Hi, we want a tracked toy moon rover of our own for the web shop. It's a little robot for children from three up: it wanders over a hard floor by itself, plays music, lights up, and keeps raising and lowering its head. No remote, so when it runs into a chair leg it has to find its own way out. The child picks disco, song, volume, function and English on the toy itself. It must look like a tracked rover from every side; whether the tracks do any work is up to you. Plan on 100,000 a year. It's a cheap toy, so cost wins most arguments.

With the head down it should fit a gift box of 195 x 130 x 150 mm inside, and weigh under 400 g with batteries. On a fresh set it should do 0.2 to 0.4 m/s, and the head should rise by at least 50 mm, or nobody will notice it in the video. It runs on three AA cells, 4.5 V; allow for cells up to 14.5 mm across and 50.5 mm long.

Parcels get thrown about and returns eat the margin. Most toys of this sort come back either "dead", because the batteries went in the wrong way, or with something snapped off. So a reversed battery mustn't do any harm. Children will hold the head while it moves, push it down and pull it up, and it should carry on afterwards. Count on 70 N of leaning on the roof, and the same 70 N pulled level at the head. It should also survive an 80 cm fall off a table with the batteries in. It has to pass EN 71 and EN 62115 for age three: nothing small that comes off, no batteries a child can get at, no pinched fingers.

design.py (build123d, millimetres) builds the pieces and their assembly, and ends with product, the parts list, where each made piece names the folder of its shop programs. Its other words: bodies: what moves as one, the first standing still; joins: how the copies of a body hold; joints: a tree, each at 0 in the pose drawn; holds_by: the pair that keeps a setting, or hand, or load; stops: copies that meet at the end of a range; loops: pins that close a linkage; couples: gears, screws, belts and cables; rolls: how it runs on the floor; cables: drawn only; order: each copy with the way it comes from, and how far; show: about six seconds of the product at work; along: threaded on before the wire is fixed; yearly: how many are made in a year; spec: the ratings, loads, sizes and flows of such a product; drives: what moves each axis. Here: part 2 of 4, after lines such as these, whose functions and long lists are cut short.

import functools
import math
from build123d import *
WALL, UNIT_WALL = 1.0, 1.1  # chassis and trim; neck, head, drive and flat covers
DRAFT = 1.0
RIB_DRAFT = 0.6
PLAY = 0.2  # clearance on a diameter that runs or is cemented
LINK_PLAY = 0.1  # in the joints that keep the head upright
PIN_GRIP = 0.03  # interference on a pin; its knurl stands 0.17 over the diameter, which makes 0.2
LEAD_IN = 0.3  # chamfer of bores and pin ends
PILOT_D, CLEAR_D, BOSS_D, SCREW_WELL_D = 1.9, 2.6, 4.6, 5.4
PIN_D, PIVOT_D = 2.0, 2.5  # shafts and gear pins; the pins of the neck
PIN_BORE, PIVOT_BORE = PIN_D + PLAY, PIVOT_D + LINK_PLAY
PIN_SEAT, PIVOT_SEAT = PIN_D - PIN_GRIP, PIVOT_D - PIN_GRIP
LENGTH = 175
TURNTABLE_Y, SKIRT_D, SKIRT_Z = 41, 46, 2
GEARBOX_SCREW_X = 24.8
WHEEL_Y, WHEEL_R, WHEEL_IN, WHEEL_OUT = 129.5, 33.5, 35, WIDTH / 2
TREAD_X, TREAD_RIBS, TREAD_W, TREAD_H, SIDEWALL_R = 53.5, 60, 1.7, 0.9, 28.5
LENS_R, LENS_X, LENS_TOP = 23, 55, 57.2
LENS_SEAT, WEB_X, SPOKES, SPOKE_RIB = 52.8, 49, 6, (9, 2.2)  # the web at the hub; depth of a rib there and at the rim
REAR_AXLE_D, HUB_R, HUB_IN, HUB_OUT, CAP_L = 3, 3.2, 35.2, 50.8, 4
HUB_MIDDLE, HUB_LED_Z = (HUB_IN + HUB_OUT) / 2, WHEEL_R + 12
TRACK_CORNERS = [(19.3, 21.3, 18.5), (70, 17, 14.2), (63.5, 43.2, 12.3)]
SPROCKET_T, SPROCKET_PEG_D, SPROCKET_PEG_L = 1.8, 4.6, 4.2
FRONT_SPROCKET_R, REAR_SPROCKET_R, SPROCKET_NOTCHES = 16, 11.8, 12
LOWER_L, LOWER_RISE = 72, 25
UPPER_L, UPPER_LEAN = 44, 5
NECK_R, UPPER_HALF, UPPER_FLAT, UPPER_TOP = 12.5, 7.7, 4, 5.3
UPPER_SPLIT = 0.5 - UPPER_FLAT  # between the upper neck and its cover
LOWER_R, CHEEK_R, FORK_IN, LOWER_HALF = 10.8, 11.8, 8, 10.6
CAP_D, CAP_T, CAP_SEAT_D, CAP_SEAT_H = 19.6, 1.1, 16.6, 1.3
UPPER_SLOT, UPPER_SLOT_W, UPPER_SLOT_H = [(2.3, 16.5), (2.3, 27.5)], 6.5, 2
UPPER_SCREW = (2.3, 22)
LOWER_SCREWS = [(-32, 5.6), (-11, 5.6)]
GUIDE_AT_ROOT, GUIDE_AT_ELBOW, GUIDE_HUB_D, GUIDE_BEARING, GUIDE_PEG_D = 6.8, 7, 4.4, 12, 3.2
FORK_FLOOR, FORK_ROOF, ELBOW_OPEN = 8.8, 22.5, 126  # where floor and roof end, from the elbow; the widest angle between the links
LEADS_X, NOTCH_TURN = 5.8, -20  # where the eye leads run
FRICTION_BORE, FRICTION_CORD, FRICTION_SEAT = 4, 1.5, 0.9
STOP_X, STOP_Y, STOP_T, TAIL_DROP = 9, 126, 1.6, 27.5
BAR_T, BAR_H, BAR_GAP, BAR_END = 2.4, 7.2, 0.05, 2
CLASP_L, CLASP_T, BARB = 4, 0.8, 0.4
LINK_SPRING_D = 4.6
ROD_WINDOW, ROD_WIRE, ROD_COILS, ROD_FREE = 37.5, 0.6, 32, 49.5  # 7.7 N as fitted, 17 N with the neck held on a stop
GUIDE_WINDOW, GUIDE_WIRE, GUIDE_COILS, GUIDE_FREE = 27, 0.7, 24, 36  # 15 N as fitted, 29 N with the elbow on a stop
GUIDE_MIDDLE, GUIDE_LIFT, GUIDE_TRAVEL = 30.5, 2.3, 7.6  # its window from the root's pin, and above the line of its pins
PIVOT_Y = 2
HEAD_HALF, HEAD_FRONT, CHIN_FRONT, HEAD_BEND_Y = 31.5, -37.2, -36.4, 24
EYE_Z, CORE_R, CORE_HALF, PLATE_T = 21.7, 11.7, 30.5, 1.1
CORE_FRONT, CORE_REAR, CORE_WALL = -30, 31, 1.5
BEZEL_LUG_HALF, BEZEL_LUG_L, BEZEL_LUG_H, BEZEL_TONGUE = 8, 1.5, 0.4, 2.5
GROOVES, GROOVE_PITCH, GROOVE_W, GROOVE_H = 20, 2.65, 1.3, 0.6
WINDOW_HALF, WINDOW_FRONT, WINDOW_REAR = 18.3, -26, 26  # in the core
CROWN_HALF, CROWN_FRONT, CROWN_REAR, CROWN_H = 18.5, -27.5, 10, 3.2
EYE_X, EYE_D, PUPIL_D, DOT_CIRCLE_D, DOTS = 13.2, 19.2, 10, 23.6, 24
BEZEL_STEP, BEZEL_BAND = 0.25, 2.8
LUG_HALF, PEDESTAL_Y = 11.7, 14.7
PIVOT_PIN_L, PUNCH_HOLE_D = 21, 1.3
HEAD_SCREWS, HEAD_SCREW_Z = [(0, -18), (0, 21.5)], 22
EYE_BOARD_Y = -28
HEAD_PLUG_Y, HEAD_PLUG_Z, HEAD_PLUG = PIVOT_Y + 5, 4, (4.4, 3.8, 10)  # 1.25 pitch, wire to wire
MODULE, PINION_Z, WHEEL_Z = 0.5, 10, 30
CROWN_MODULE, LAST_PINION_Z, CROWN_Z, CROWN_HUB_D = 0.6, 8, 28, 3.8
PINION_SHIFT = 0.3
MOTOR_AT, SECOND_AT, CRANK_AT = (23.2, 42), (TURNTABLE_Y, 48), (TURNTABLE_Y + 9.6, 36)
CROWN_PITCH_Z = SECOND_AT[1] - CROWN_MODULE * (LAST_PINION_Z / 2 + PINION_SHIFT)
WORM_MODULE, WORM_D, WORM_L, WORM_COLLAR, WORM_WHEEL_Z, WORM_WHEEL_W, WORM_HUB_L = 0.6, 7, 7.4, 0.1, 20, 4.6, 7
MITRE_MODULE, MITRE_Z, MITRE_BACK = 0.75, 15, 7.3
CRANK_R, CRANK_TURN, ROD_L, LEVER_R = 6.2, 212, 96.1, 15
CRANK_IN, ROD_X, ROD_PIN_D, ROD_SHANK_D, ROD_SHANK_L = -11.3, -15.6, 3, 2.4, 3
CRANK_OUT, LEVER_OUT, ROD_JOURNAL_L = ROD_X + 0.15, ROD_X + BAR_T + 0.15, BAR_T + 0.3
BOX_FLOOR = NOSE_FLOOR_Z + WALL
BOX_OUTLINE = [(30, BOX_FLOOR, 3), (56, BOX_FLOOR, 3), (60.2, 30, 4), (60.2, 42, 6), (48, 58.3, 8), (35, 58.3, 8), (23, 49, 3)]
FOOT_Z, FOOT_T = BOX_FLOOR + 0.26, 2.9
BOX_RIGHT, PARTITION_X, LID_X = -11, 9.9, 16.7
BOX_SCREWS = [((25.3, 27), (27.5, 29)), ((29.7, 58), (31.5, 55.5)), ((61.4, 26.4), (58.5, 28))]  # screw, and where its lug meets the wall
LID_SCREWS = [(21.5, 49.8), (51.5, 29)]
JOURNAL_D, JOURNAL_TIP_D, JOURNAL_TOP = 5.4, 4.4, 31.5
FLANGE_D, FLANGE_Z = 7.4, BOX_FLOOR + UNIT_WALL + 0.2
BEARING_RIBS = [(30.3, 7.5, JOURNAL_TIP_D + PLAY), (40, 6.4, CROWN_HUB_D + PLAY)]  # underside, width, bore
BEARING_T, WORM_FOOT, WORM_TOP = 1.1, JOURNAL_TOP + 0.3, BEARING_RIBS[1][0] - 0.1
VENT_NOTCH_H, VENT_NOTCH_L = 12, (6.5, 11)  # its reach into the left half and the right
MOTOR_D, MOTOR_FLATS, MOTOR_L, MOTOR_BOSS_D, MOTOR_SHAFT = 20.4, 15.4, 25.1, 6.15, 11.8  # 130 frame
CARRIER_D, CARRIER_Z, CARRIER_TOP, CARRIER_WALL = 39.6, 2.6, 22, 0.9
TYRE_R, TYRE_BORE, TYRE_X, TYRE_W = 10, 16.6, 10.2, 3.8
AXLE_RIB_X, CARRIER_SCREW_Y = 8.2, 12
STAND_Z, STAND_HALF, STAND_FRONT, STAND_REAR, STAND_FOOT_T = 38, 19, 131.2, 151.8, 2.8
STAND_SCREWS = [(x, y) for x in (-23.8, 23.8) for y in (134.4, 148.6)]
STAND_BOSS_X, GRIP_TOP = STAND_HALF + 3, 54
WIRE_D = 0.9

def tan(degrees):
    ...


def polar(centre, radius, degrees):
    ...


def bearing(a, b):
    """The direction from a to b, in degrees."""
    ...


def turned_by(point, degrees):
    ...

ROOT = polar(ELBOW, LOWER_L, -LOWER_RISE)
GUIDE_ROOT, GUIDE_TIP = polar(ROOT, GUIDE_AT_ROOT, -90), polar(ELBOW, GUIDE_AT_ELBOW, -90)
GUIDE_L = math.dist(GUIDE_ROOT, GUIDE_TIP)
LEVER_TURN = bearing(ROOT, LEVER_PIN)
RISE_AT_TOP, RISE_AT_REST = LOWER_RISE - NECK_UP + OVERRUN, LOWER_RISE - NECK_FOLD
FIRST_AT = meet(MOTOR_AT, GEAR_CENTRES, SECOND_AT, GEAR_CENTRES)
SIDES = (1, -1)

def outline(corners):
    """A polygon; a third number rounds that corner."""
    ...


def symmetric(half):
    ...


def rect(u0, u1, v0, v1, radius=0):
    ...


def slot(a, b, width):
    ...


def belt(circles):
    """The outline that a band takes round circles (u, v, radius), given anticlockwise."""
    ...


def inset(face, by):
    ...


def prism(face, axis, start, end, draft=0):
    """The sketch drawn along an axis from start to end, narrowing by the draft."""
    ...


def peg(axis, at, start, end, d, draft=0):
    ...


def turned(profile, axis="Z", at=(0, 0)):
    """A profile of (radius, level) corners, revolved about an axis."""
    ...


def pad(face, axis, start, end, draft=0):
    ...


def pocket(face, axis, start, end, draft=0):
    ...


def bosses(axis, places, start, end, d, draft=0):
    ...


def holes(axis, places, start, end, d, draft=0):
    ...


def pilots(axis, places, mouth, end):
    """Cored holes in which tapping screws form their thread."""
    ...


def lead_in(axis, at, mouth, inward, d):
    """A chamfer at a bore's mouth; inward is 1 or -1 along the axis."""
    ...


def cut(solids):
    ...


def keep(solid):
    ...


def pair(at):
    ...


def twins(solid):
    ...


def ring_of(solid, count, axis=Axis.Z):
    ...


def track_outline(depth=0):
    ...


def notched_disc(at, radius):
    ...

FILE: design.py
def make_pod_plate():
    """Flat, so that one moulding serves both pods."""
    with BuildPart() as plate:
        pad(track_outline(WALL + 0.2), "X", 0, UNIT_WALL)
        chamfer(plate.edges().filter_by(Axis.X, reverse=True), 0.2)
        holes("X", [c[:2] for c in TRACK_CORNERS[:2]], 0, UNIT_WALL, SPROCKET_PEG_D + 0.3)
        # Windows under the sprockets
        for corner, radius in zip(TRACK_CORNERS, (FRONT_SPROCKET_R, REAR_SPROCKET_R)):
            ring = peg("X", corner[:2], 0, UNIT_WALL, 2 * radius - 5.8) - peg("X", corner[:2], 0, UNIT_WALL, SPROCKET_PEG_D + 3)
            cut(ring - [prism(slot(polar(corner, radius, turn), polar(corner, -radius, turn), 2.2), "X", 0, UNIT_WALL) for turn in (0, 90)])
    return plate.part


def sprocket(radius, hub_d):
    tip = -SPROCKET_PEG_L
    with BuildPart() as wheel:
        pad(notched_disc((0, 0), radius), "Z", 0, SPROCKET_T)
        cut(turned([(hub_d / 2 - 0.2, SPROCKET_T - 0.5), (hub_d / 2 + 0.2, SPROCKET_T - 0.5), (hub_d / 2 + 0.4, SPROCKET_T), (hub_d / 2 - 0.4, SPROCKET_T)]))
        cut(turned([(hub_d / 2 + 1.2, 0), (radius - 3.4, 0), (radius - 3.6, SPROCKET_T - UNIT_WALL), (hub_d / 2 + 1.4, SPROCKET_T - UNIT_WALL)]))  # cored from behind
        # A hollow peg passes the plate and is cemented into the track
        add(turned([(0, 0), (SPROCKET_PEG_D / 2 + 0.05, 0), (SPROCKET_PEG_D / 2, -UNIT_WALL), (SPROCKET_PEG_D / 2, tip + 0.4), (SPROCKET_PEG_D / 2 - 0.3, tip), (0, tip)]))
        holes("Z", [(0, 0)], tip, 0, SPROCKET_PEG_D - 2.4, DRAFT)
    return wheel.part


def make_front_sprocket():
    return sprocket(FRONT_SPROCKET_R, 12)


def make_rear_sprocket():
    return sprocket(REAR_SPROCKET_R, 6.4)


# ---- Rear wheels, about their axle; z is the distance from the rover's middle
def make_rear_wheel():
    rim, web, edge = WHEEL_R - TREAD_H, WEB_X + WALL, LENS_SEAT - WALL
    bore, flare = (REAR_AXLE_D + PLAY) / 2, (HUB_OUT - HUB_MIDDLE) * tan(RIB_DRAFT)
    tyre = [(rim - 0.2, WHEEL_IN), (rim, TREAD_X), (SIDEWALL_R, WHEEL_OUT, 3), (LENS_R + 0.9, WHEEL_OUT)]
    lens_seat = [(LENS_R + 0.1, WHEEL_OUT - 0.8), (LENS_R, LENS_X - 0.2), (LENS_R, LENS_SEAT), (LENS_R - 1.4, LENS_SEAT)]
    hub = [(HUB_R + 0.1, web), (HUB_R, HUB_OUT), (bore + flare, HUB_OUT), (bore, HUB_MIDDLE), (bore + flare, HUB_IN), (HUB_R - 0.3, HUB_IN), (HUB_R, WEB_X, 0.5)]
    inside = [(LENS_R - 1.4, edge), (LENS_R + 0.9, edge), (LENS_R + 1, WHEEL_OUT - WALL, 0.5), (SIDEWALL_R - 0.4, WHEEL_OUT - WALL, 2), (rim - 1.2, TREAD_X - 0.3), (rim - 1, WHEEL_IN)]
    with BuildPart() as wheel:
        add(turned([*tyre, *lens_seat, *hub, *inside]))
        add(ring_of(prism(rect(rim - 0.7, WHEEL_R, -TREAD_W / 2, TREAD_W / 2), "Z", TREAD_X, WHEEL_IN, RIB_DRAFT), TREAD_RIBS))
        # The web is dished, the lamp shines through it, and a rib stands behind each spoke
        root, end = HUB_R - 0.6, LENS_R + 0.7
        rib = prism(outline([(root, WEB_X + 0.3), (root, WEB_X - SPOKE_RIB[0]), (end - 0.2, edge - SPOKE_RIB[1], 1), (end, edge + 0.3)]), "Y", -2, 2)
        rib &= prism(rect(0, WHEEL_R, -0.55, 0.55), "Z", LENS_SEAT, HUB_IN, 0.55)
        add(ring_of(rib.solid().rotate(Axis.Z, 180 / SPOKES), SPOKES))
        cut(ring_of(prism(belt([(7.5, 0, 2.2), (15.2, 0, 6)]), "Z", WEB_X - 1, LENS_SEAT + 1), SPOKES))
    return wheel.part


def make_hub_lens():
    edge, seat, top = LENS_R - 0.15, LENS_SEAT, LENS_TOP
    with BuildPart() as lens:
        with BuildSketch(Plane.XZ):
            with BuildLine():
                TangentArc((0, top), (edge, LENS_X), tangent=(1, 0))
                Polyline((edge, LENS_X), (edge, seat + 0.3), (edge - 0.2, seat), (edge - 0.9, seat), (edge - 1, LENS_X - 0.7))
                TangentArc((0, top - 0.9), (edge - 1, LENS_X - 0.7), tangent=(1, 0))
                Line((0, top), (0, top - 0.9))
            make_face()
        revolve(axis=Axis.Z)
    return lens.part


def make_axle_cap():
    with BuildPart() as cap:
        add(turned([(0, 0), (3.3, 0), (3.3, 1), (2.6, 1.2), (2.5, CAP_L + 1, 0.6), (0, CAP_L + 1)]))
        holes("Z", [(0, 0)], 0, CAP_L, REAR_AXLE_D - PIN_GRIP)
        lead_in("Z", (0, 0), 0, 1, REAR_AXLE_D)
    return cap.part


# ---- Lower neck, about its root, with the elbow toward -y
def lower_profile():
    with BuildSketch() as profile:
        Circle(LOWER_R)
        with Locations((-LOWER_L, 0)):
            Circle(CHEEK_R)
        add(outline([(0, LOWER_R), (21.5 - LOWER_L, LOWER_R), (16.5 - LOWER_L, 5.5), (-LOWER_L, 5.5), (-LOWER_L, -LOWER_R), (0, -LOWER_R)]))
    return profile.face()


def lower_room(depth=UNIT_WALL):
    """The hollow of one half, without the fork in which the upper neck swings."""
    r = LOWER_R - depth
    with BuildPart() as room:
        pad(slot((0, 0), (-LOWER_L, 0), 2 * r), "X", 0, FORK_IN, DRAFT)
        pad(slot((0, 0), (48 - LOWER_L, 0), 2 * r - 0.4), "X", FORK_IN, LOWER_HALF - depth, 10)
        pad(rect(36.5 - LOWER_L, 48 - LOWER_L, 0.2 - r, r - 0.2, 1), "X", FORK_IN, LOWER_HALF - depth, 10)
    return room.part


def lower_fork():
    """The room in which the upper neck swings; the edges of floor and roof are the elbow's stops."""
    fork = outline([(-LOWER_L - 20, -20), (FORK_FLOOR - LOWER_L, -20), (FORK_FLOOR - LOWER_L, 0), (FORK_ROOF - LOWER_L, 0), (FORK_ROOF - LOWER_L, 20), (-LOWER_L - 20, 20)])
    return prism(fork, "X", 0, FORK_IN, DRAFT)


def lead_notch():
    """It grips the eye leads where they leave the neck."""
    return prism(slot(polar((0, 0), LOWER_R - 3, NOTCH_TURN), polar((0, 0), LOWER_R + 2, NOTCH_TURN), WIRE_D + 0.3), "X", 0, LEADS_X + WIRE_D + 0.1, RIB_DRAFT)


def lower_half(elbow_hole):
    elbow = (-LOWER_L, 0)
    with BuildPart() as half:
        pad(lower_profile(), "X", 0, LOWER_HALF, DRAFT)
        chamfer(half.faces().sort_by(Axis.X)[-1].outer_wire().edges(), 0.8)
        # The tail, with a sunk web
        pad(tail_outline(), "X", FORK_IN + 0.1, LOWER_HALF, DRAFT)
        web = prism(inset(tail_outline(), 1.8), "X", LOWER_HALF, FORK_IN + 1.4, 10)
        cut(web - peg("X", LEVER_AT, 0, LOWER_HALF, 8) - prism(slot((0, 0), (-LOWER_L, 0), 2 * LOWER_R + 2), "X", 0, LOWER_HALF))
        cut(lower_room())
        pad(outline([(y - LOWER_L, z - LOWER_R) for y, z in ((FORK_FLOOR - 0.5, 0.6), (FORK_FLOOR + 12, 0.6), (FORK_FLOOR + 3, 1.8), (FORK_FLOOR - 0.5, 1.8))]), "X", FORK_IN + 0.1, 0, DRAFT)  # a lip takes the heel
        cut(lower_fork())
        pocket(outline([(20 - LOWER_L, -5.5, 1), (35 - LOWER_L, -5.5, 3), (35 - LOWER_L, 5, 3), (17 - LOWER_L, 4, 1)]), "X", LOWER_HALF, LOWER_HALF - 1.3, 20)
        holes("X", [elbow], LOWER_HALF, LOWER_HALF - CAP_SEAT_H, CAP_SEAT_D)
        # A boss for the elbow's pin, the trunnion, and the arc that holds the guide link's hub in line for its pin
        bosses("X", [elbow], LOWER_HALF - CAP_SEAT_H, PIVOT_PIN_L / 2, 6.4)
        bosses("X", [(0, 0)], LOWER_HALF - 0.5, STAND_HALF - 0.3, 6.4, RIB_DRAFT)
        holes("X", [elbow], 0, LOWER_HALF, elbow_hole)
        holes("X", [(0, 0)], FORK_IN, STAND_HALF, PIVOT_BORE, -RIB_DRAFT)
        for at, mouth, inward, d in ((elbow, PIVOT_PIN_L / 2, -1, elbow_hole), (elbow, FORK_IN, 1, elbow_hole), ((0, 0), LOWER_HALF - UNIT_WALL, 1, PIVOT_BORE), ((0, 0), STAND_HALF - 0.3, -1, PIVOT_BORE + 0.2)):
            lead_in("X", at, mouth, inward, d)
        pocket(guide_arc(), "X", FORK_IN - 1, LOWER_HALF + 1)
    return half.part


def guide_arc():
    with BuildSketch() as arc:
        with BuildLine(mode=Mode.PRIVATE):
            path = CenterArc((0, 0), GUIDE_AT_ROOT, RISE_AT_REST - 91, RISE_AT_TOP - RISE_AT_REST + 2)
        SlotArc(path, GUIDE_HUB_D + PLAY)
    return arc.face()


LOWER_BOSS_ROOT = LOWER_HALF - UNIT_WALL + 0.1
LEVER_AT = polar((0, 0), LEVER_R, LEVER_TURN + LOWER_RISE)


def tail_outline():
    """Its front stands upright against the stop when the neck is pulled right up."""
    reach = ROOT[0] - STOP_Y
    swung = lambda y, z, *radius: (*turned_by((y, z), RISE_AT_TOP), *radius)
    return outline([swung(-reach, 0), swung(-reach, -TAIL_DROP, 1), swung(5 - reach, -TAIL_DROP, 2), (*polar(LEVER_AT, 4.4, 335), 2.5), (5.3, -6.5)])


def make_lower_neck_left():
    with BuildPart() as half:
        add(lower_half(PIVOT_BORE))
        cut(lead_notch())
        bosses("X", LOWER_SCREWS, LOWER_BOSS_ROOT, 0, BOSS_D + 0.2, RIB_DRAFT)
        bosses("X", LOWER_SCREWS, 0, -0.8, 4)
        pilots("X", LOWER_SCREWS, -0.8, 7.6)
    return half.part


def make_lower_neck_right():
    with BuildPart() as half:
        add(mirror(lower_half(PIVOT_SEAT), Plane.YZ, mode=Mode.PRIVATE))
        # Screw wells, and the boss on the tail that the pushrod pulls
        bosses("X", LOWER_SCREWS, -LOWER_BOSS_ROOT, 0, SCREW_WELL_D + 1.8, RIB_DRAFT)
        add([prism(rect(y - 2, y + 2, z, LOWER_R - 0.6), "X", -LOWER_BOSS_ROOT, 0, RIB_DRAFT) for y, z in LOWER_SCREWS])
        holes("X", LOWER_SCREWS, -LOWER_HALF, -2, SCREW_WELL_D - 0.2, RIB_DRAFT)
        holes("X", LOWER_SCREWS, 0, -0.9, 4.1)
        holes("X", LOWER_SCREWS, 0, -3, CLEAR_D)
        bosses("X", [LEVER_AT], -LOWER_HALF, LEVER_OUT, 5.6, RIB_DRAFT)
        holes("X", [LEVER_AT], LEVER_OUT, LEVER_OUT + ROD_SHANK_L, ROD_SHANK_D - PIN_GRIP)
        holes("X", [LEVER_AT], -FORK_IN, LEVER_OUT + ROD_SHANK_L, ROD_SHANK_D + 0.3, DRAFT)
        holes("X", [LEVER_AT], LEVER_OUT, LEVER_OUT + LEAD_IN, ROD_SHANK_D + 0.2, 20)
    return half.part


def make_elbow_cap():
    with BuildPart() as cap:
        add(turned([(0, 0), (CAP_D / 2, 0), (CAP_D / 2, CAP_T - 0.4), (CAP_D / 2 - 0.4, CAP_T), (0, CAP_T)]))
        seat = CAP_SEAT_D / 2 - 0.15
        add(turned([(seat - 1.2, 0), (seat, 0), (seat, 0.4 - CAP_SEAT_H), (seat - 0.2, 0.1 - CAP_SEAT_H), (seat - 1.2, 0.1 - CAP_SEAT_H)]))
        # A ring and six spokes in its face
        cut(turned([(3.7, CAP_T), (3.8, CAP_T - 0.2), (4.4, CAP_T - 0.2), (4.5, CAP_T)]))
        cut(ring_of(prism(slot((4.3, 0), (7.6, 0), 0.8), "Z", CAP_T - 0.2, CAP_T), 6))
    return cap.part


# ---- Upper neck, about the elbow, with the head toward +z
def upper_body(depth):
    """The link that deep under its skin: a flat band between two chamfers."""
    profile = lambda less: slot((0, 0), (0, UPPER_L), 2 * (NECK_R - depth - less))
    knee, lean = UPPER_FLAT - depth * (UPPER_FLAT + UPPER_SPLIT) / UNIT_WALL, 2 * UPPER_FLAT * tan(RIB_DRAFT)
    with BuildPart() as body:
        pad(profile(0), "X", -knee, knee, RIB_DRAFT)
        pad(profile(lean * knee / UPPER_FLAT), "X", knee, UPPER_HALF - depth, 45)
        pad(profile(0), "X", -knee, depth - UPPER_HALF, 45)
    return body.part


GUIDE_PEG, GUIDE_EYE_X = polar((0, 0), GUIDE_AT_ELBOW, -90 - UPPER_LEAN), -BAR_GAP - BAR_T / 2
FRICTION_SPIGOT, FRICTION_GROOVE = 1.05 * FRICTION_BORE, FRICTION_BORE + 2 * FRICTION_CORD + 0.8


def guide_seat(grow=0):
    """The boss that carries the guide link's peg, with a web each way."""
    with BuildSketch() as seat:
        with Locations(GUIDE_PEG):
            Circle(2.8 + grow)
            Rectangle(14 + 2 * grow, 1.5 + 2 * grow)
    return seat.face()


@functools.cache
def upper_shell():
    head = (0, UPPER_L)
    with BuildPart() as room:
        add(upper_body(UNIT_WALL))
        pocket(rect(-20, 20, UPPER_L + UPPER_TOP + 2, 70), "X", -10, 10)
        for side in SIDES:
            pocket(slot(*UPPER_SLOT, UPPER_SLOT_W + 2.2), "X", side * UPPER_HALF, side * (UPPER_HALF - UPPER_SLOT_H - UNIT_WALL), 10)
            holes("X", [head], side * UPPER_HALF, side * (UPPER_HALF - 2.4), FRICTION_GROOVE + 1.8, DRAFT)
            holes("X", [(0, 0)], side * UPPER_HALF, side * (UPPER_HALF - 3), 5, DRAFT)
            pocket(guide_seat(), "X", side * UPPER_HALF, GUIDE_EYE_X + side * (BAR_T / 2 + 0.15), RIB_DRAFT)
    with BuildPart() as shell:
        add(upper_body(0))
        cut(room.part)
        top = lambda x: UPPER_L + UPPER_TOP - abs(x - UPPER_SPLIT) * tan(DRAFT)
        pocket(outline([*[(x, top(x)) for x in (-10, UPPER_SPLIT, 10)], (10, 70), (-10, 70)]), "Y", -20, 20)
        for side in SIDES:
            pocket(slot(*UPPER_SLOT, UPPER_SLOT_W), "X", side * UPPER_HALF, side * (UPPER_HALF - UPPER_SLOT_H), 10)
            # A friction ring is stretched over a spigot, which keeps it in its groove while the head goes on
            floor = side * (UPPER_HALF - FRICTION_SEAT)
            cut(peg("X", head, side * UPPER_HALF, floor, FRICTION_GROOVE) - peg("X", head, side * UPPER_HALF, floor, FRICTION_SPIGOT))
        holes("X", [head, (0, 0)], -10, 10, PIVOT_BORE)
        for at, inside in ((head, UPPER_HALF - 2.4), ((0, 0), UPPER_HALF - 3)):
            lead_in("X", at, -UPPER_HALF, 1, PIVOT_BORE)
            lead_in("X", at, inside, 1, PIVOT_BORE)
    return shell.part


OPENING_X = 3.2


def opened(y, z):
    """Where a point of the lower neck, measured from the elbow, lies on the upper neck when the elbow is pulled right open."""
    return turned_by((y, z), 90 - ELBOW_OPEN)


def upper_opening():
    """The way out for the guide link and the leads; its lower edge is the heel's face."""
    return prism(outline([opened(FORK_FLOOR, -13), (16, -15), (16, 14), (8, 14), (8, -6), opened(FORK_FLOOR - 2, -8.2), opened(FORK_FLOOR, -8.2)]), "X", UPPER_SPLIT, OPENING_X, DRAFT)


def make_upper_neck():
    inside = UPPER_HALF - UPPER_SLOT_H - UNIT_WALL
    with BuildPart() as neck:
        add(upper_shell())
        pocket(rect(-30, 30, -30, 70), "X", UPPER_SPLIT, -10)
        pocket(guide_seat(0.3), "X", -UPPER_FLAT, GUIDE_EYE_X)
        # A heel meets the lower neck's floor when the elbow is pulled open
        heel = [(6, -10.4), (1, -LOWER_R - 1.3), (6.5, -LOWER_R - 1.1), (FORK_FLOOR + 0.5, -LOWER_R - 0.2), (FORK_FLOOR + 0.5, -8.2)]
        pad(outline([opened(*corner) for corner in heel]), "X", UPPER_SPLIT, OPENING_X, RIB_DRAFT)
        cut(upper_opening() - prism(guide_seat(0.3), "X", 0, UPPER_HALF))
        # The guide link's peg and the screw boss
        bosses("X", [GUIDE_PEG], GUIDE_EYE_X + BAR_T / 2 + 0.15, -UPPER_FLAT - 1, GUIDE_PEG_D, RIB_DRAFT)
        holes("X", [GUIDE_PEG], UPPER_HALF, 2, 2.4, DRAFT)
        bosses("X", [UPPER_SCREW], inside, -inside, BOSS_D + 0.2, RIB_DRAFT)
        pilots("X", [UPPER_SCREW], -inside, inside)
    return neck.part


def make_upper_neck_cover():
    with BuildPart() as cover:
        add(upper_shell())
        cut(prism(rect(-30, 30, -30, 70), "X", UPPER_SPLIT, 10) - prism(guide_seat(0.3), "X", UPPER_SPLIT, GUIDE_EYE_X))
        holes("X", [GUIDE_PEG], 0, -UPPER_FLAT - 1.5, GUIDE_PEG_D + LINK_PLAY)
        holes("X", [UPPER_SCREW], 0, -10, CLEAR_D)
    return cover.part


# ---- Sprung links
def bar_window(length):
    """The spring's bed: wide where the bars meet, and narrower than the spring at a bar's back."""
    wide, narrow = LINK_SPRING_D / 2 + 0.3, LINK_SPRING_D / 2 - 0.7
    return prism(outline([(0, -wide), (BAR_T + 0.1, -narrow), (BAR_T + 0.1, narrow), (0, wide)]), "Y", -length / 2, length / 2)


def sprung_bar(window, shank):
    """A bar on the +x side, with its window about the origin and its shank toward -y. The prongs at its tip snap round the other bar."""
    tip, edge, hook = window / 2 + BAR_END, BAR_H / 2 + BAR_GAP, -BAR_T - 3 * BAR_GAP
    back, end = BAR_T + BAR_GAP, window / 2 + CLASP_L
    with BuildPart() as bar:
        pad(shank, "X", BAR_GAP, back)
        pad(rect(-window / 2 - BAR_END, tip, -BAR_H / 2, BAR_H / 2), "X", BAR_GAP, back)
        for side in SIDES:
            section = lambda *corners: outline([(x, side * (edge + z)) for x, z in corners])
            pad(section((back, -0.2), (BAR_GAP, -0.2), (BAR_GAP, CLASP_T + 0.05), (back, CLASP_T + 0.05)), "Y", tip - 2.5, tip)
            pad(section((back, 0), (hook, 0), (hook - 1.1, 0.2), (hook - 1.1, CLASP_T), (BAR_GAP, CLASP_T + 0.05), (back, CLASP_T + 0.05)), "Y", tip - 2.5, end)
            pad(section((hook, 0.1), (hook, -BARB), (hook - 0.3, -BARB), (hook - 1.1, 0.2)), "Y", tip, end)
        cut(bar_window(window))
    return bar.part


def make_guide_link():
    """About its window, with its hub toward -y and up toward -z. With the slider it keeps the head upright, and gives when the head is pushed or pulled."""
    hub = (-GUIDE_MIDDLE, GUIDE_LIFT)
    shank = outline([(hub[0], hub[1] + 1.3), (hub[0], hub[1] - 1.3), (hub[0] + 5.4, -BAR_H / 2), (0, -BAR_H / 2), (0, BAR_H / 2)])
    with BuildPart() as link:
        add(sprung_bar(GUIDE_WINDOW, shank))
        for side in SIDES:
            bosses("X", [hub], BAR_GAP, side * LOWER_HALF, GUIDE_HUB_D, RIB_DRAFT)
            holes("X", [hub], side * LOWER_HALF, side * GUIDE_BEARING / 2, PIN_D + 0.35, DRAFT)
            lead_in("X", hub, side * LOWER_HALF, -side, PIN_D)
        holes("X", [hub], -LOWER_HALF, LOWER_HALF, PIN_D + LINK_PLAY)
    return link.part


def make_guide_slider():
    """About its window, with its eye toward -y and up toward -z."""
    eye, track_end = (GUIDE_MIDDLE - GUIDE_L, GUIDE_LIFT), -GUIDE_WINDOW / 2 - CLASP_L - GUIDE_TRAVEL
    shank = outline([(eye[0], eye[1] + 1.6), (eye[0], eye[1] - 1.6), (track_end, -BAR_H / 2), (0, -BAR_H / 2), (0, BAR_H / 2), (track_end, BAR_H / 2)])
    with BuildPart() as slider:
        add(sprung_bar(GUIDE_WINDOW, shank))
        bosses("X", [eye], BAR_GAP, BAR_T + BAR_GAP, GUIDE_PEG_D + 3.4)
        holes("X", [eye], 0, BAR_T + 1, GUIDE_PEG_D + LINK_PLAY)
        pocket(rect(track_end, -GUIDE_WINDOW / 2 - BAR_END, 1.2 - BAR_H / 2, BAR_H / 2 - 1.2, 1), "X", BAR_T + BAR_GAP, 1.1)
    return slider.part


def make_pushrod():
    """Two of these make the rod. It carries the neck's 2.3 N as a solid bar would, gives when the head is held or forced, and springs back."""
    eye = (-ROD_L / 2, 0)
    with BuildPart() as rod:
        add(sprung_bar(ROD_WINDOW, slot(eye, (0, 0), BAR_H)))
        holes("X", [eye], 0, BAR_T + 1, ROD_PIN_D + PLAY)
        pocket(rect(eye[0] + 4.5, -ROD_WINDOW / 2 - BAR_END, 1.2 - BAR_H / 2, BAR_H / 2 - 1.2, 1), "X", BAR_T + BAR_GAP, 1.1)
    return rod.part


def coil(outer, wire, length):
    with BuildPart() as spring:
        bosses("Z", [(0, 0)], 0, length, outer)
        holes("Z", [(0, 0)], 0, length, outer - 2 * wire)
    return spring.part


def make_guide_spring():
    return coil(LINK_SPRING_D, GUIDE_WIRE, GUIDE_WINDOW)


def make_rod_spring():
    return coil(LINK_SPRING_D, ROD_WIRE, ROD_WINDOW)


# ---- Neck stand
def stand_cheek():
    """Foot and top of a cheek's inner face, as (x, z)."""
    top = ROOT[1] + 4.5
    return (STAND_HALF - (top - STAND_Z) * tan(RIB_DRAFT), STAND_Z), (STAND_HALF, top)


def make_neck_stand():
    (foot, _), (_, top) = stand_cheek()
    knee = STAND_Z + STAND_FOOT_T
    with BuildPart() as cheek:
        pad(outline([*stand_cheek(), (STAND_HALF + 2, top), (foot + 2.7, STAND_Z)]), "Y", STAND_FRONT, STAND_REAR)  # 2.5 thick at the opening, whose legs a 70 N backward pull at the eyes still overloads
        keep(prism(outline([(STAND_FRONT, knee), (STAND_FRONT, STAND_Z), (STAND_REAR, STAND_Z), (STAND_REAR, knee), (ROOT[0] + 4.5, top, 4), (ROOT[0] - 4.5, top, 4)]), "X", 10, 30))
        pad(rect(foot + 1, STAND_SCREWS[-1][0] + 3, STAND_FRONT, STAND_REAR), "Z", STAND_Z, knee)
        pad(slot(ROOT, GUIDE_ROOT, 6.4), "X", STAND_HALF + 0.5, STAND_BOSS_X)
        for at, seat in ((ROOT, PIVOT_SEAT), (GUIDE_ROOT, PIN_SEAT)):
            holes("X", [at], 10, 30, seat)
            lead_in("X", at, STAND_BOSS_X, -1, seat)
        pocket(belt([(ROOT[0] + 1, STAND_Z + 11, 3.6), (ROOT[0] + 0.4, STAND_Z + 22, 1.8)]), "X", 10, 30)
    with BuildPart() as stand:
        pad(rect(-STAND_HALF, STAND_HALF, STAND_FRONT + 0.5, STAND_REAR - 0.5), "Z", STAND_Z, STAND_Z + 1.5)
        pocket(rect(2 - STAND_HALF, STAND_HALF - 2, STAND_FRONT + 4.5, STAND_REAR - 4.5, 3), "Z", STAND_Z, knee)
        add(twins(cheek.part))
        # A grooved post grips the eye leads under their loop
        pad(rect(LEADS_X - 2, LEADS_X + 2, STAND_REAR - 3.4, STAND_REAR - 0.6), "Z", STAND_Z + 1.5, GRIP_TOP, RIB_DRAFT)
        pocket(rect(LEADS_X - WIRE_D - 0.05, LEADS_X + WIRE_D + 0.05, STAND_REAR - 2.2, STAND_REAR), "Z", GRIP_TOP, STAND_Z + 4, RIB_DRAFT)
        holes("Z", STAND_SCREWS, STAND_Z, STAND_Z + 0.8, 4 + PLAY)
        holes("Z", STAND_SCREWS, STAND_Z, knee, CLEAR_D)
    return stand.part


# ---- Head
def bezel_lug(way, grow=0):
    """A lug on the bezel's rim; it lies in a recess of the head's plate."""
    low, high = sorted(EYE_Z + way * r for r in (CORE_R - 0.4, CORE_R + BEZEL_LUG_H + grow / 3))
    return prism(rect(-BEZEL_LUG_HALF - grow, BEZEL_LUG_HALF + grow, low, high), "Y", CORE_FRONT + grow, CORE_FRONT - BEZEL_LUG_L - grow)

def head_plate(way, front):
    """A flat plate whose back curls to the head's middle height; way is 1 for the top and -1 for the bottom."""
    with BuildPart() as plate:
        for r, mode in ((CORE_R + PLATE_T, Mode.ADD), (CORE_R, Mode.SUBTRACT)):
            add(prism(slot((-60, EYE_Z), (HEAD_BEND_Y, EYE_Z), 2 * r), "X", -HEAD_HALF - 1, HEAD_HALF + 1), mode=mode)
        keep(prism(symmetric([(HEAD_HALF + 0.15, front, 1.2), (HEAD_HALF + 0.15, 50)]), "Z", EYE_Z, EYE_Z + way * 20, DRAFT))
        cut(bezel_lug(way, 0.15))
    return plate.part


def make_head_top():
    under = EYE_Z + CORE_R
    top = under + PLATE_T + CROWN_H
    crown = lambda depth: symmetric([(CROWN_HALF - depth, CROWN_FRONT + depth, 4 - depth), (CROWN_HALF - depth, CROWN_REAR - depth, 8 - depth)])
    with BuildPart() as plate:
        add(head_plate(1, HEAD_FRONT))
        pad(crown(0), "Z", under + PLATE_T, top, 12)
        fillet(plate.faces().sort_by(Axis.Z)[-1].edges(), 1.4)
        pocket(crown(UNIT_WALL), "Z", under, top - PLATE_T, 12)
        pocket(rect(-10, 10, CROWN_FRONT + 8, CROWN_REAR - 7, 3), "Z", top, top - 0.4, 30)
        for at, root in zip(HEAD_SCREWS, (top - PLATE_T, under)):
            bosses("Z", [at], root, HEAD_SCREW_Z, BOSS_D + 0.2, RIB_DRAFT)
            pilots("Z", [at], HEAD_SCREW_Z, root - 0.3)
    return plate.part


def head_plug_section(grow=0):
    wide, deep, _ = HEAD_PLUG
    return rect(-wide / 2 - grow, wide / 2 + grow, HEAD_PLUG_Y - deep / 2 - grow, HEAD_PLUG_Y + deep / 2 + grow)


def make_head_bottom():
    floor = EYE_Z - CORE_R
    under = floor - PLATE_T
    with BuildPart() as lug:
        add(turned([(0, FORK_IN - 1), (NECK_R, FORK_IN - 1), (NECK_R, FORK_IN + 1.3), (7.5, LUG_HALF + 0.2), (0, LUG_HALF + 0.2)], "X", (PIVOT_Y, 0)))
        keep(prism(rect(-LUG_HALF, LUG_HALF, -20, 20), "Z", under, -20, RIB_DRAFT))
        pocket(rect(-20, 20, 2, 20), "X", 0, 20)
    with BuildPart() as plate:
        add(head_plate(-1, CHIN_FRONT))
        # The pedestal and its two lugs straddle the neck
        pedestal = rect(-LUG_HALF, LUG_HALF, PIVOT_Y - PEDESTAL_Y, PIVOT_Y + PEDESTAL_Y, 3)
        pad(pedestal, "Z", under, 1, RIB_DRAFT)
        pad(inset(pedestal, -1.6), "Z", under, under - 1.8, 45)
        add(twins(lug.part))
        pocket(rect(-FORK_IN - 0.1, FORK_IN + 0.1, PIVOT_Y - PEDESTAL_Y + 1, PIVOT_Y + PEDESTAL_Y - 1, 1), "Z", -NECK_R - 1, under, 0.55)
        pocket(symmetric([(FORK_IN + 0.65, -NECK_R - 0.1), (FORK_IN - 0.2, -NECK_R + 4)]), "Y", PIVOT_Y - NECK_R, PIVOT_Y + NECK_R)  # the mouth leads over the friction rings
        holes("X", [(PIVOT_Y, 0)], -LUG_HALF - 1, PIVOT_PIN_L / 2, PIVOT_SEAT)
        lead_in("X", (PIVOT_Y, 0), 0.1 - LUG_HALF, 1, PIVOT_SEAT)
        holes("X", [(PIVOT_Y, 0)], 0, LUG_HALF + 1, PUNCH_HOLE_D)  # the pin is knocked out through it
        cut(twins(prism(rect(FORK_IN + 1.05, LUG_HALF - 1.1, PIVOT_Y - PEDESTAL_Y + 1.5, PIVOT_Y + PEDESTAL_Y - 1.5, 0.5), "Z", floor, floor - 6.8, RIB_DRAFT)))
        # The plug's socket, screw wells and ribs that locate the core
        pad(head_plug_section(1.1), "Z", floor, floor + 1.8)
        pocket(head_plug_section(0.05), "Z", under - 1, floor + 2)
        bosses("Z", HEAD_SCREWS, HEAD_SCREW_Z, floor, SCREW_WELL_D + 1.8, -RIB_DRAFT)
        holes("Z", HEAD_SCREWS, HEAD_SCREW_Z - UNIT_WALL, under - 0.1, SCREW_WELL_D - 0.4, -RIB_DRAFT)
        holes("Z", HEAD_SCREWS, floor, HEAD_SCREW_Z, CLEAR_D)
        add(twins(prism(rect(WINDOW_HALF - 1.1, WINDOW_HALF - 0.1, WINDOW_FRONT + 0.3, HEAD_BEND_Y - 1), "Z", floor, floor + 1.5)))
    return plate.part


def core_section(depth=0):
    return slot((CORE_R - CORE_HALF, EYE_Z), (CORE_HALF - CORE_R, EYE_Z), 2 * (CORE_R - depth))


def core_room():
    with BuildPart() as room:
        pad(core_section(CORE_WALL), "Y", CORE_FRONT, HEAD_BEND_Y + 2, 0.55)
        pad(core_section(CORE_WALL + (HEAD_BEND_Y + 2 - CORE_FRONT) * tan(0.55)), "Y", HEAD_BEND_Y + 2, CORE_REAR - UNIT_WALL, 16)
        pad(rect(-WINDOW_HALF, WINDOW_HALF, EYE_Z - 6.5, EYE_Z + 6.5, 4), "Y", CORE_REAR - UNIT_WALL, CORE_REAR + 1, DRAFT)  # a window under the plates' curl
    return room.part


def make_head_core():
    axis = (CORE_HALF - CORE_R, EYE_Z)
    with BuildPart() as core:
        pad(core_section(), "Y", CORE_FRONT, HEAD_BEND_Y)
        pad(core_section(), "Y", HEAD_BEND_Y, CORE_REAR, 21)
        keep(prism(outline([(-50, 0), (CORE_REAR - EYE_Z * tan(DRAFT), 0), (CORE_REAR, EYE_Z), (CORE_REAR - EYE_Z * tan(DRAFT), 2 * EYE_Z), (-50, 2 * EYE_Z)]), "X", -40, 40))
        groove = turned([(CORE_R - GROOVE_H, -0.3 * GROOVE_W), (CORE_R + GROOVE_H, -0.7 * GROOVE_W), (CORE_R + GROOVE_H, 0.7 * GROOVE_W), (CORE_R - GROOVE_H, 0.3 * GROOVE_W)], "Y", axis)
        groove = (groove & prism(rect(axis[0], 40, 0, 40), "Y", -5, 5)).solid()
        cut([twin for k in range(GROOVES) for twin in twins(Pos(0, CORE_FRONT + 1.8 + k * GROOVE_PITCH, 0) * groove)])
        cut(core_room())
        pocket(rect(-WINDOW_HALF, WINDOW_HALF, WINDOW_FRONT, WINDOW_REAR, 0.6), "Z", 0, 40)
    return core.part


def make_eye_bezel():
    back, eyes = HEAD_FRONT + UNIT_WALL, pair((EYE_X, EYE_Z))
    with BuildPart() as bezel:
        pad(core_section(), "Y", CORE_FRONT, HEAD_FRONT + BEZEL_BAND, DRAFT)
        pad(core_section(BEZEL_STEP), "Y", HEAD_FRONT + BEZEL_BAND, HEAD_FRONT, DRAFT)
        chamfer(bezel.faces().sort_by(Axis.Y)[0].edges(), 0.7)
        pocket(core_section(UNIT_WALL), "Y", CORE_FRONT, back, 3)
        # Four tongues centre it in the core
        for turn, face in ((0, CORE_HALF), (90, CORE_R), (180, CORE_HALF), (270, CORE_R)):
            place, seat = Pos(0, EYE_Z) * Rot(0, 0, turn), face - CORE_WALL - 0.05
            pad(place * rect(seat - 1.3, seat, -0.7, 0.7), "Y", back, CORE_FRONT + BEZEL_TONGUE, RIB_DRAFT)
            pad(place * rect(seat - 0.5, face - 0.6, -0.7, 0.7), "Y", back, CORE_FRONT, RIB_DRAFT)
        add([bezel_lug(way) for way in SIDES])
        holes("Y", eyes, HEAD_FRONT, back, EYE_D)
        dots = [polar(eye, DOT_CIRCLE_D / 2, 360 * (k + 0.5) / DOTS) for eye in eyes for k in range(DOTS)]
        holes("Y", [dot for dot in dots if abs(dot[1] - EYE_Z) < 10], HEAD_FRONT, HEAD_FRONT + 0.3, 1)
        bosses("Y", [(0, EYE_Z)], back, EYE_BOARD_Y, BOSS_D, RIB_DRAFT)
        pilots("Y", [(0, EYE_Z)], EYE_BOARD_Y, back + 0.5)
    return bezel.part


def make_eye_lens():
    """About its axis, with z = 0 in the bezel's face."""
    rim, pupil, foot = EYE_D / 2 - 0.15, PUPIL_D / 2, HEAD_FRONT - EYE_BOARD_Y
    with BuildPart() as lens:
        rings = [(0, -1.5), (1, -1.5), (1.3, -1.8), (2.4, -1.8), (2.7, -1.7), (pupil - 1.1, -2.3, 0.6), (pupil - 0.8, -3), (pupil - 0.4, -3), (pupil - 0.3, -2.7), (pupil + 0.2, -2.7)]
        face = [*rings, (pupil + 0.6, -3.4), (rim - 0.7, 0), (rim, 0)]
        flange = [(rim, -UNIT_WALL), (rim + 0.7, -UNIT_WALL), (rim + 0.7, -2.2), (rim - 1.4, -2.2)]
        tube = [(pupil + 0.5, -5), (pupil + 0.3, foot), (pupil - 0.8, foot), (pupil - 1.1, -4), (pupil - 1.6, -3.2), (0, -2.7)]  # round the LED
        add(turned([*face, *flange, *tube]))
    return lens.part


# ---- Gears. Each spur or mitre gear has a tooth on its first sketch axis, the crown a gap.
def spur(count, module=MODULE, shift=0.0, backlash=0.08, addendum=1.0):
    pitch = module * count / 2
    base, tip, root = pitch * math.cos(math.radians(20)), pitch + module * (addendum + shift), pitch - module * (1.25 - shift)
    roll = lambda r: math.tan(a := math.acos(base / max(r, base))) - a
    half = lambda r: math.degrees((math.pi / 2 + 2 * shift * tan(20)) / count - backlash / (2 * pitch) + roll(pitch) - roll(r))
    foot = max(root, base)
    with BuildSketch() as gear:
        with BuildLine():
            for k in range(count):
                point = lambda r, side, turn=k: polar((0, 0), r, 360 * turn / count + side * half(r))
                for side in SIDES:
                    ThreePointArc(point(foot, side), point((foot + tip) / 2, side), point(tip, side))
                    if foot > root:
                        Line(point(root, side), point(foot, side))
                Line(point(tip, -1), point(tip, 1))
                Line(point(root, 1), point(root, -1, k + 1))
        make_face()
    return gear.face()


def pinion_teeth(count=PINION_Z, module=MODULE):
    return spur(count, module, PINION_SHIFT, addendum=0.9)


def mate_turn(at, turn, count, mate_at, mate_count):
    """How far a gear is turned so that a gap meets the tooth of the one that it meshes with."""
    line = bearing(at, mate_at)
    return line + 180 + 180 / mate_count - (turn - line) * count / mate_count


INNER_GEARS, OUTER_GEARS, GEARS_END = PARTITION_X + UNIT_WALL + 0.2, PARTITION_X + UNIT_WALL + 2.8, LID_X - 0.3
SECOND_TURN = -90
FIRST_TURN = mate_turn(SECOND_AT, SECOND_TURN, WHEEL_Z, FIRST_AT, PINION_Z)
MOTOR_TURN = mate_turn(FIRST_AT, FIRST_TURN, WHEEL_Z, MOTOR_AT, PINION_Z)


def make_motor_pinion():
    with BuildPart() as gear:
        pad(pinion_teeth(), "X", OUTER_GEARS - 1.2, GEARS_END)
        holes("X", [(0, 0)], 0, LID_X, PIN_SEAT)
        lead_in("X", (0, 0), OUTER_GEARS - 1.2, 1, PIN_SEAT)
    return gear.part


def make_first_gear():
    with BuildPart() as gear:
        pad(pinion_teeth(), "X", INNER_GEARS, OUTER_GEARS)
        pad(spur(WHEEL_Z, shift=-PINION_SHIFT), "X", OUTER_GEARS, OUTER_GEARS + 2)
        bosses("X", [(0, 0)], OUTER_GEARS + 2, GEARS_END, 4)
        holes("X", [(0, 0)], 0, LID_X, PIN_D + 0.1)
        lead_in("X", (0, 0), INNER_GEARS, 1, PIN_D)
    return gear.part


def make_second_gear():
    with BuildPart() as gear:
        pad(pinion_teeth(LAST_PINION_Z, CROWN_MODULE), "X", CROWN_TEETH[0][0] - 0.6, INNER_GEARS)
        pad(spur(WHEEL_Z, shift=-PINION_SHIFT), "X", INNER_GEARS, INNER_GEARS + 2)
        bosses("X", [(0, 0)], INNER_GEARS + 2, GEARS_END, 3.9, RIB_DRAFT)
        holes("X", [(0, 0)], 0, LID_X, PIN_D + 0.1)
    return gear.part


CROWN_UNDER, CROWN_BORE_END = -1.9, -0.2
CROWN_TEETH = [(7.9, 0.95, 0.5), (8.6, 1.45, 0.44), (9.6, 1.85, 0.28)]  # radius, width at the root and at the tip


def make_crown_gear():
    """z = 0 in the pitch plane. Its shoulder lies on the bearing rib, its hub runs in the rib and butts the worm, and the shaft ends in its blind bore."""
    root, tip, foot = -0.72, 0.55, WORM_TOP - CROWN_PITCH_Z
    with BuildPart() as gear:
        bosses("Z", [(0, 0)], CROWN_UNDER, root, 2 * CROWN_TEETH[-1][0] + 0.1)
        bosses("Z", [(0, 0)], root, CROWN_BORE_END + 1, CROWN_HUB_D)
        bosses("Z", [(0, 0)], CROWN_UNDER, BEARING_RIBS[1][0] + BEARING_T + 0.04 - CROWN_PITCH_Z, CROWN_HUB_D + 1.6)
        bosses("Z", [(0, 0)], CROWN_UNDER, foot, CROWN_HUB_D)
        tooth = Solid.make_loft([Plane.YZ.offset(r) * symmetric([(low / 2, root - 0.05), (high / 2, tip)]).outer_wire() for r, low, high in CROWN_TEETH], ruled=True)
        add(ring_of(tooth.rotate(Axis.Z, 180 / CROWN_Z), CROWN_Z))
        holes("Z", [(0, 0)], foot, CROWN_BORE_END, PIN_SEAT)
        lead_in("Z", (0, 0), foot, 1, PIN_SEAT)
    return gear.part


def make_worm():
    """One right-hand start; z = 0 level with its wheel's axis, where a gap faces +y."""
    lead, tip, root = math.pi * WORM_MODULE, WORM_D / 2 + WORM_MODULE, WORM_D / 2 - 1.25 * WORM_MODULE
    half = lambda r: lead / 4 + 0.06 + (r - WORM_D / 2) * tan(20)
    top = WORM_TOP - WORM_COLLAR - CRANK_AT[1]
    groove = Solid.sweep(Plane.XZ * outline([(root, -half(root)), (tip + 0.1, -half(tip + 0.1)), (tip + 0.1, half(tip + 0.1)), (root, half(root))]), Wire([Edge.make_helix(lead, lead, root)]), is_frenet=True)
    with BuildPart() as worm:
        bosses("Z", [(0, 0)], top - WORM_L, top, 2 * tip)
        for k in range(-3, 3):
            cut(Pos(0, 0, (k - 0.25) * lead) * groove)
        bosses("Z", [(0, 0)], top + WORM_COLLAR, WORM_FOOT - CRANK_AT[1], 2 * root - 0.4)
        holes("Z", [(0, 0)], -10, 10, PIN_SEAT)
        lead_in("Z", (0, 0), WORM_FOOT - CRANK_AT[1], 1, PIN_D)
    return worm.part


def make_worm_wheel():
    """Pressed on the crank shaft. The sprung pushrod keeps its torque under 90 mN m."""
    half, hub = WORM_WHEEL_W / 2, WORM_HUB_L / 2
    with BuildPart() as wheel:
        pad(spur(WORM_WHEEL_Z, WORM_MODULE, backlash=0.14), "X", -half, half)
        for side in SIDES:
            holes("X", [(0, 0)], side * half, side * 0.7, WORM_MODULE * WORM_WHEEL_Z - 4.2, DRAFT)
            bosses("X", [(0, 0)], 0, side * hub, 4.8, DRAFT)
        holes("X", [(0, 0)], -hub, hub, PIN_SEAT)
        lead_in("X", (0, 0), -hub, 1, PIN_SEAT)
    return wheel.part


def make_crank():
    with BuildPart() as crank:
        pad(belt([(0, 0, 3), (CRANK_R, 0, 2.7)]), "X", CRANK_IN, CRANK_OUT, RIB_DRAFT)
        holes("X", [(0, 0)], 0, ROD_X, PIN_SEAT)
        holes("X", [(CRANK_R, 0)], 0, ROD_X, ROD_SHANK_D - PIN_GRIP)
        lead_in("X", (0, 0), CRANK_IN, -1, PIN_SEAT)
        holes("X", [(CRANK_R, 0)], CRANK_OUT, CRANK_OUT + LEAD_IN, ROD_SHANK_D + 0.2, 20)
    return crank.part


def make_mitre_gear():
    """z = 0 at the apex of the pitch cone."""
    pitch, lean, toe = MITRE_MODULE * MITRE_Z / 2, math.sqrt(0.5), 0.62
    radius = lambda h: (pitch + h * lean) * pitch / (pitch - h * lean)
    flank = [(radius(h * MITRE_MODULE), 360 / MITRE_Z * share) for h, share in ((-1.25, 0.33), (-0.5, 0.285), (0, 0.225), (0.5, 0.15), (0.9, 0.085))]
    points = [polar((0, 0), r, 360 * k / MITRE_Z + side * half) for k in range(MITRE_Z) for side in (-1, 1) for r, half in flank[::-side]]
    section = lambda f: Wire.make_polygon([(x * f, y * f, pitch * f) for x, y in points])
    with BuildPart() as gear:
        add(Solid.make_loft([section(0.55), section(1.15)], ruled=True))
        keep(turned([(0, pitch * toe + 0.6), (pitch * toe - 0.6, pitch * toe + 0.6), (pitch * toe + 1, pitch * toe - 1), (pitch + 1, pitch - 1), (pitch - 0.7, pitch + 0.7), (0, pitch + 0.7)]))
        bosses("Z", [(0, 0)], pitch, MITRE_BACK, 4.6)
        holes("Z", [(0, 0)], 0, MITRE_BACK, PIN_SEAT)
        lead_in("Z", (0, 0), pitch * toe + 0.6, 1, PIN_D)
    return gear.part


# ---- Gearbox
def motor_section(grow=0):
    with BuildSketch() as section:
        Circle(MOTOR_D / 2 + grow)
        Rectangle(MOTOR_FLATS + 2 * grow, 2 * MOTOR_D, mode=Mode.INTERSECT)
    return section.face()


def gear_case(depth=0):
    return inset(outline(BOX_OUTLINE), depth)


def motor_case(depth=0):
    return Pos(*MOTOR_AT) * motor_section(UNIT_WALL + 0.3 - depth)


def box_foot(side):
    tip = side * (GEARBOX_SCREW_X + 2.3)
    foot = prism(rect(TURNTABLE_Y - 6, TURNTABLE_Y + 6, BOX_FLOOR, BOX_FLOOR + FOOT_T), "X", 0, tip, RIB_DRAFT)
    return foot - prism(slot((side * GEARBOX_SCREW_X, TURNTABLE_Y), (tip + side * 3, TURNTABLE_Y), CLEAR_D), "Z", BOX_FLOOR - 1, BOX_FLOOR + 4)


def motor_vent(side):
    """A notch from the split in the case's front, through which the motor is cooled."""
    front = MOTOR_AT[0] - MOTOR_FLATS / 2
    return prism(rect(front - 3, front + 1, MOTOR_AT[1] - VENT_NOTCH_H / 2, MOTOR_AT[1] + VENT_NOTCH_H / 2), "X", 0, side * VENT_NOTCH_L[side < 0], DRAFT)


def box_half(side, gear_end, motor_end, gear_floor, motor_floor, lug_end):
    """One half from the split outward, with its screw lugs, its foot and the ribs that carry the turntable."""
    with BuildPart() as half:
        pad(gear_case(), "X", 0, gear_end, RIB_DRAFT)
        pad(motor_case(), "X", 0, motor_end, RIB_DRAFT)
        add([prism(slot(screw, wall, 5.8), "X", 0, lug_end, RIB_DRAFT) for screw, wall in BOX_SCREWS])
        add(box_foot(side))
        pocket(gear_case(UNIT_WALL), "X", 0, gear_floor, RIB_DRAFT)
        pocket(motor_case(UNIT_WALL), "X", 0, motor_floor, RIB_DRAFT)
        cut(motor_vent(side))
        holes("Z", [(0, TURNTABLE_Y)], BOX_FLOOR - 1, FLANGE_Z + 1, JOURNAL_D + PLAY)
        for z, width, bore in BEARING_RIBS:
            pad(rect(TURNTABLE_Y - width / 2, TURNTABLE_Y + width / 2, z - 0.1, z + BEARING_T + 0.1), "X", gear_floor, 0, RIB_DRAFT)
            holes("Z", [(0, TURNTABLE_Y)], z - 1, z + 2, bore)
        # Two webs lead the front weight from the floor into the wall and its foot
        floor, rib, start = BOX_FLOOR + UNIT_WALL, BEARING_RIBS[0][0], side * (FLANGE_D / 2 + 0.3)
        web = prism(outline([(start, floor - 0.5), (gear_floor + side * 0.5, floor - 0.5), (gear_floor + side * 0.5, rib + 0.5), (gear_floor - side, rib + 0.5), (start, floor + 0.6)]), "Y", 0, LENGTH)
        add([web & prism(rect(y - 0.65, y + 0.65, 0, 2 * rib), "X", gear_floor + side * 0.5, 0, RIB_DRAFT) for y in (TURNTABLE_Y - 2.6, TURNTABLE_Y + 2.6)])
        bosses("X", [CRANK_AT], gear_floor, side * (WORM_HUB_L / 2 + 0.1), 4.4, RIB_DRAFT)
    return half.part


MOTOR_BACK = PARTITION_X - MOTOR_L


def make_gearbox_right():
    screws = [screw for screw, _ in BOX_SCREWS]
    with BuildPart() as half:
        add(box_half(-1, BOX_RIGHT, MOTOR_BACK - 0.1 - UNIT_WALL, BOX_RIGHT + UNIT_WALL, MOTOR_BACK - 0.1, -2.4))
        add([peg("X", at, BOX_RIGHT, BOX_RIGHT - 2, 4.4) - prism(motor_case(UNIT_WALL / 2), "X", 0, -20) for at in (FIRST_AT, SECOND_AT)])
        holes("X", [FIRST_AT, SECOND_AT], BOX_RIGHT + UNIT_WALL, BOX_RIGHT - 2, PIN_SEAT)
        holes("X", [CRANK_AT], 0, BOX_RIGHT, PIN_BORE)
        holes("X", [MOTOR_AT], 0, -20, MOTOR_BOSS_D + 0.1)
        holes("X", motor_terminals(), 0, -20, 3.4)
        holes("X", screws, 0, -3, CLEAR_D)
        holes("X", screws, 0, -0.9, 4.1)
    return half.part


def make_gearbox_left():
    screws, outside = [screw for screw, _ in BOX_SCREWS], PARTITION_X + UNIT_WALL
    with BuildPart() as half:
        add(box_half(1, LID_X, LID_X, PARTITION_X, PARTITION_X, 7))
        # The spur gears run in a chamber outside the partition
        cut(prism(gear_case(UNIT_WALL + 0.2), "X", LID_X, outside, RIB_DRAFT) - box_foot(1))
        pocket(motor_case(UNIT_WALL + 0.2), "X", LID_X, outside, RIB_DRAFT)
        bosses("X", LID_SCREWS, outside, LID_X, BOSS_D + 0.1, RIB_DRAFT)
        pilots("X", LID_SCREWS, LID_X, outside)
        holes("X", [CRANK_AT], outside, 0, PIN_BORE)
        holes("X", [FIRST_AT], PARTITION_X, outside, PIN_D + 0.05)
        holes("X", [SECOND_AT], PARTITION_X, outside, 6.7)
        holes("X", [MOTOR_AT], PARTITION_X, outside, MOTOR_BOSS_D + 0.1)
        bosses("X", screws, 0, -0.8, 4)
        pilots("X", screws, -0.8, 6.1)
    return half.part


def make_gearbox_lid():
    with BuildPart() as lid:
        pad(gear_case(0.2), "X", LID_X, LID_X + UNIT_WALL)
        pad(motor_case(0.2), "X", LID_X, LID_X + UNIT_WALL)
        pocket(rect(TURNTABLE_Y - 6.2, TURNTABLE_Y + 6.2, 0, BOX_FLOOR + FOOT_T), "X", LID_X, LID_X + UNIT_WALL)
        holes("X", [FIRST_AT, SECOND_AT], LID_X, LID_X + UNIT_WALL, PIN_D + 0.05)
        holes("X", [MOTOR_AT], LID_X, LID_X + UNIT_WALL, 3)
        holes("X", LID_SCREWS, LID_X, LID_X + UNIT_WALL, CLEAR_D)
    return lid.part


# ---- Turntable, about its axis
CARRIER_SCREWS, CARRIER_SCREW_Z = [(0, side * CARRIER_SCREW_Y) for side in SIDES], CARRIER_Z + 3.4


def make_carrier():
    """Acetal on ABS, greased. Its two journals stand 7.3 apart, so that it swivels at any friction under 0.4; the flange between them keeps it in."""
    r, roof, wall = CARRIER_D / 2, CARRIER_TOP - CARRIER_WALL, CARRIER_WALL
    thrust, low = BOX_FLOOR - 0.03, TYRE_R + MITRE_BACK + 0.3
    outside = [(r, CARRIER_Z), (r - 0.3, CARRIER_TOP, 5), (14, CARRIER_TOP), (4.3, thrust - 0.35), (4, thrust)]
    journals = [(JOURNAL_D / 2, thrust), (JOURNAL_D / 2, FLANGE_Z), (FLANGE_D / 2, FLANGE_Z), (FLANGE_D / 2, FLANGE_Z + wall), (JOURNAL_TIP_D / 2 + 0.06, FLANGE_Z + wall + 0.3),
                (JOURNAL_TIP_D / 2, JOURNAL_TOP - 0.2), (JOURNAL_TIP_D / 2 - 0.2, JOURNAL_TOP), (0, JOURNAL_TOP)]
    inside = [(0, low), (2.2, low), (2.4, roof + 0.5), (4.3, roof + 0.6), (14, roof), (r - 0.3 - wall, roof, 4.1), (r - wall, CARRIER_Z)]
    with BuildPart() as carrier:
        add(turned([*outside, *journals, *inside]))
        holes("Z", [(0, 0)], low, JOURNAL_TOP, PIN_BORE - 0.05, -RIB_DRAFT)
        holes("Z", [at for side in SIDES for at in pair((6.5, side * 8.6))], roof - 1, thrust, 7.4)  # lighten the roof between forks and posts
        # Forks for the axle, and the cover's screw posts
        add(twins(prism(rect(AXLE_RIB_X - 0.8, AXLE_RIB_X + 0.8, -3.6, 3.6), "Z", roof + 0.7, TYRE_R - 2.5, RIB_DRAFT)))
        pocket(slot((0, TYRE_R), (0, 0), PIN_BORE), "X", -12, 12)
        bosses("Z", CARRIER_SCREWS, roof + 0.5, CARRIER_SCREW_Z, BOSS_D, RIB_DRAFT)
        pilots("Z", CARRIER_SCREWS, CARRIER_SCREW_Z, roof - 1)
    return carrier.part


def make_carrier_cover():
    top = CARRIER_Z + UNIT_WALL
    with BuildPart() as cover:
        bosses("Z", [(0, 0)], CARRIER_Z, top, CARRIER_D - 2 * CARRIER_WALL - 0.3)
        cut(twins(prism(rect(TYRE_X - 0.9, TYRE_X + TYRE_W + 0.6, -8.8, 8.8, 1), "Z", CARRIER_Z, top)))
        add(twins(prism(rect(AXLE_RIB_X - 0.7, AXLE_RIB_X + 0.7, -1, 1), "Z", top, TYRE_R - PIN_BORE / 2, DRAFT)))
        bosses("Z", CARRIER_SCREWS, top, CARRIER_SCREW_Z, SCREW_WELL_D + 2)
        holes("Z", CARRIER_SCREWS, CARRIER_Z, CARRIER_SCREW_Z - UNIT_WALL, SCREW_WELL_D - 0.2)
        holes("Z", CARRIER_SCREWS, CARRIER_Z, CARRIER_SCREW_Z, CLEAR_D)
    return cover.part


def make_drive_wheel():
    """z is the distance from the turntable's axis. The rim stretches its tyre by 2.5%."""
    rim, inner, outer = 1.025 * TYRE_BORE / 2, AXLE_RIB_X + 1, TYRE_X + TYRE_W
    with BuildPart() as wheel:
        add(turned([(0, inner), (2.4, inner), (2.6, inner + 0.2), (rim + 0.8, inner + 0.2), (rim + 0.8, TYRE_X), (rim, TYRE_X), (rim, outer - 0.9), (rim - 0.15, outer), (rim - 1.05, outer), (rim - 1.15, TYRE_X + 0.4),
                    (2.5, TYRE_X + 0.4), (2.4, outer + 0.3), (0, outer + 0.3)]))
        holes("Z", [(0, 0)], inner, outer + 0.3, PIN_SEAT)
        lead_in("Z", (0, 0), inner, 1, PIN_D)
    return wheel.part


def make_tyre():
    with BuildPart() as tyre:
        add(turned([(TYRE_BORE / 2, 0), (TYRE_R, 0, 0.8), (TYRE_R, TYRE_W, 0.8), (TYRE_BORE / 2, TYRE_W)]))
    return tyre.part


# ---- Shafts and pins, from z = 0 up
NECK_PIN_L, GEAR_PIN_L = 2 * STAND_BOSS_X, LID_X + UNIT_WALL - BOX_RIGHT + 2
DRIVE_AXLE_L, REAR_AXLE_L = 2 * (TYRE_X + TYRE_W + 0.3), 2 * (HUB_OUT + 0.2 + CAP_L)
SHAFT_FOOT = TYRE_R + 4.1
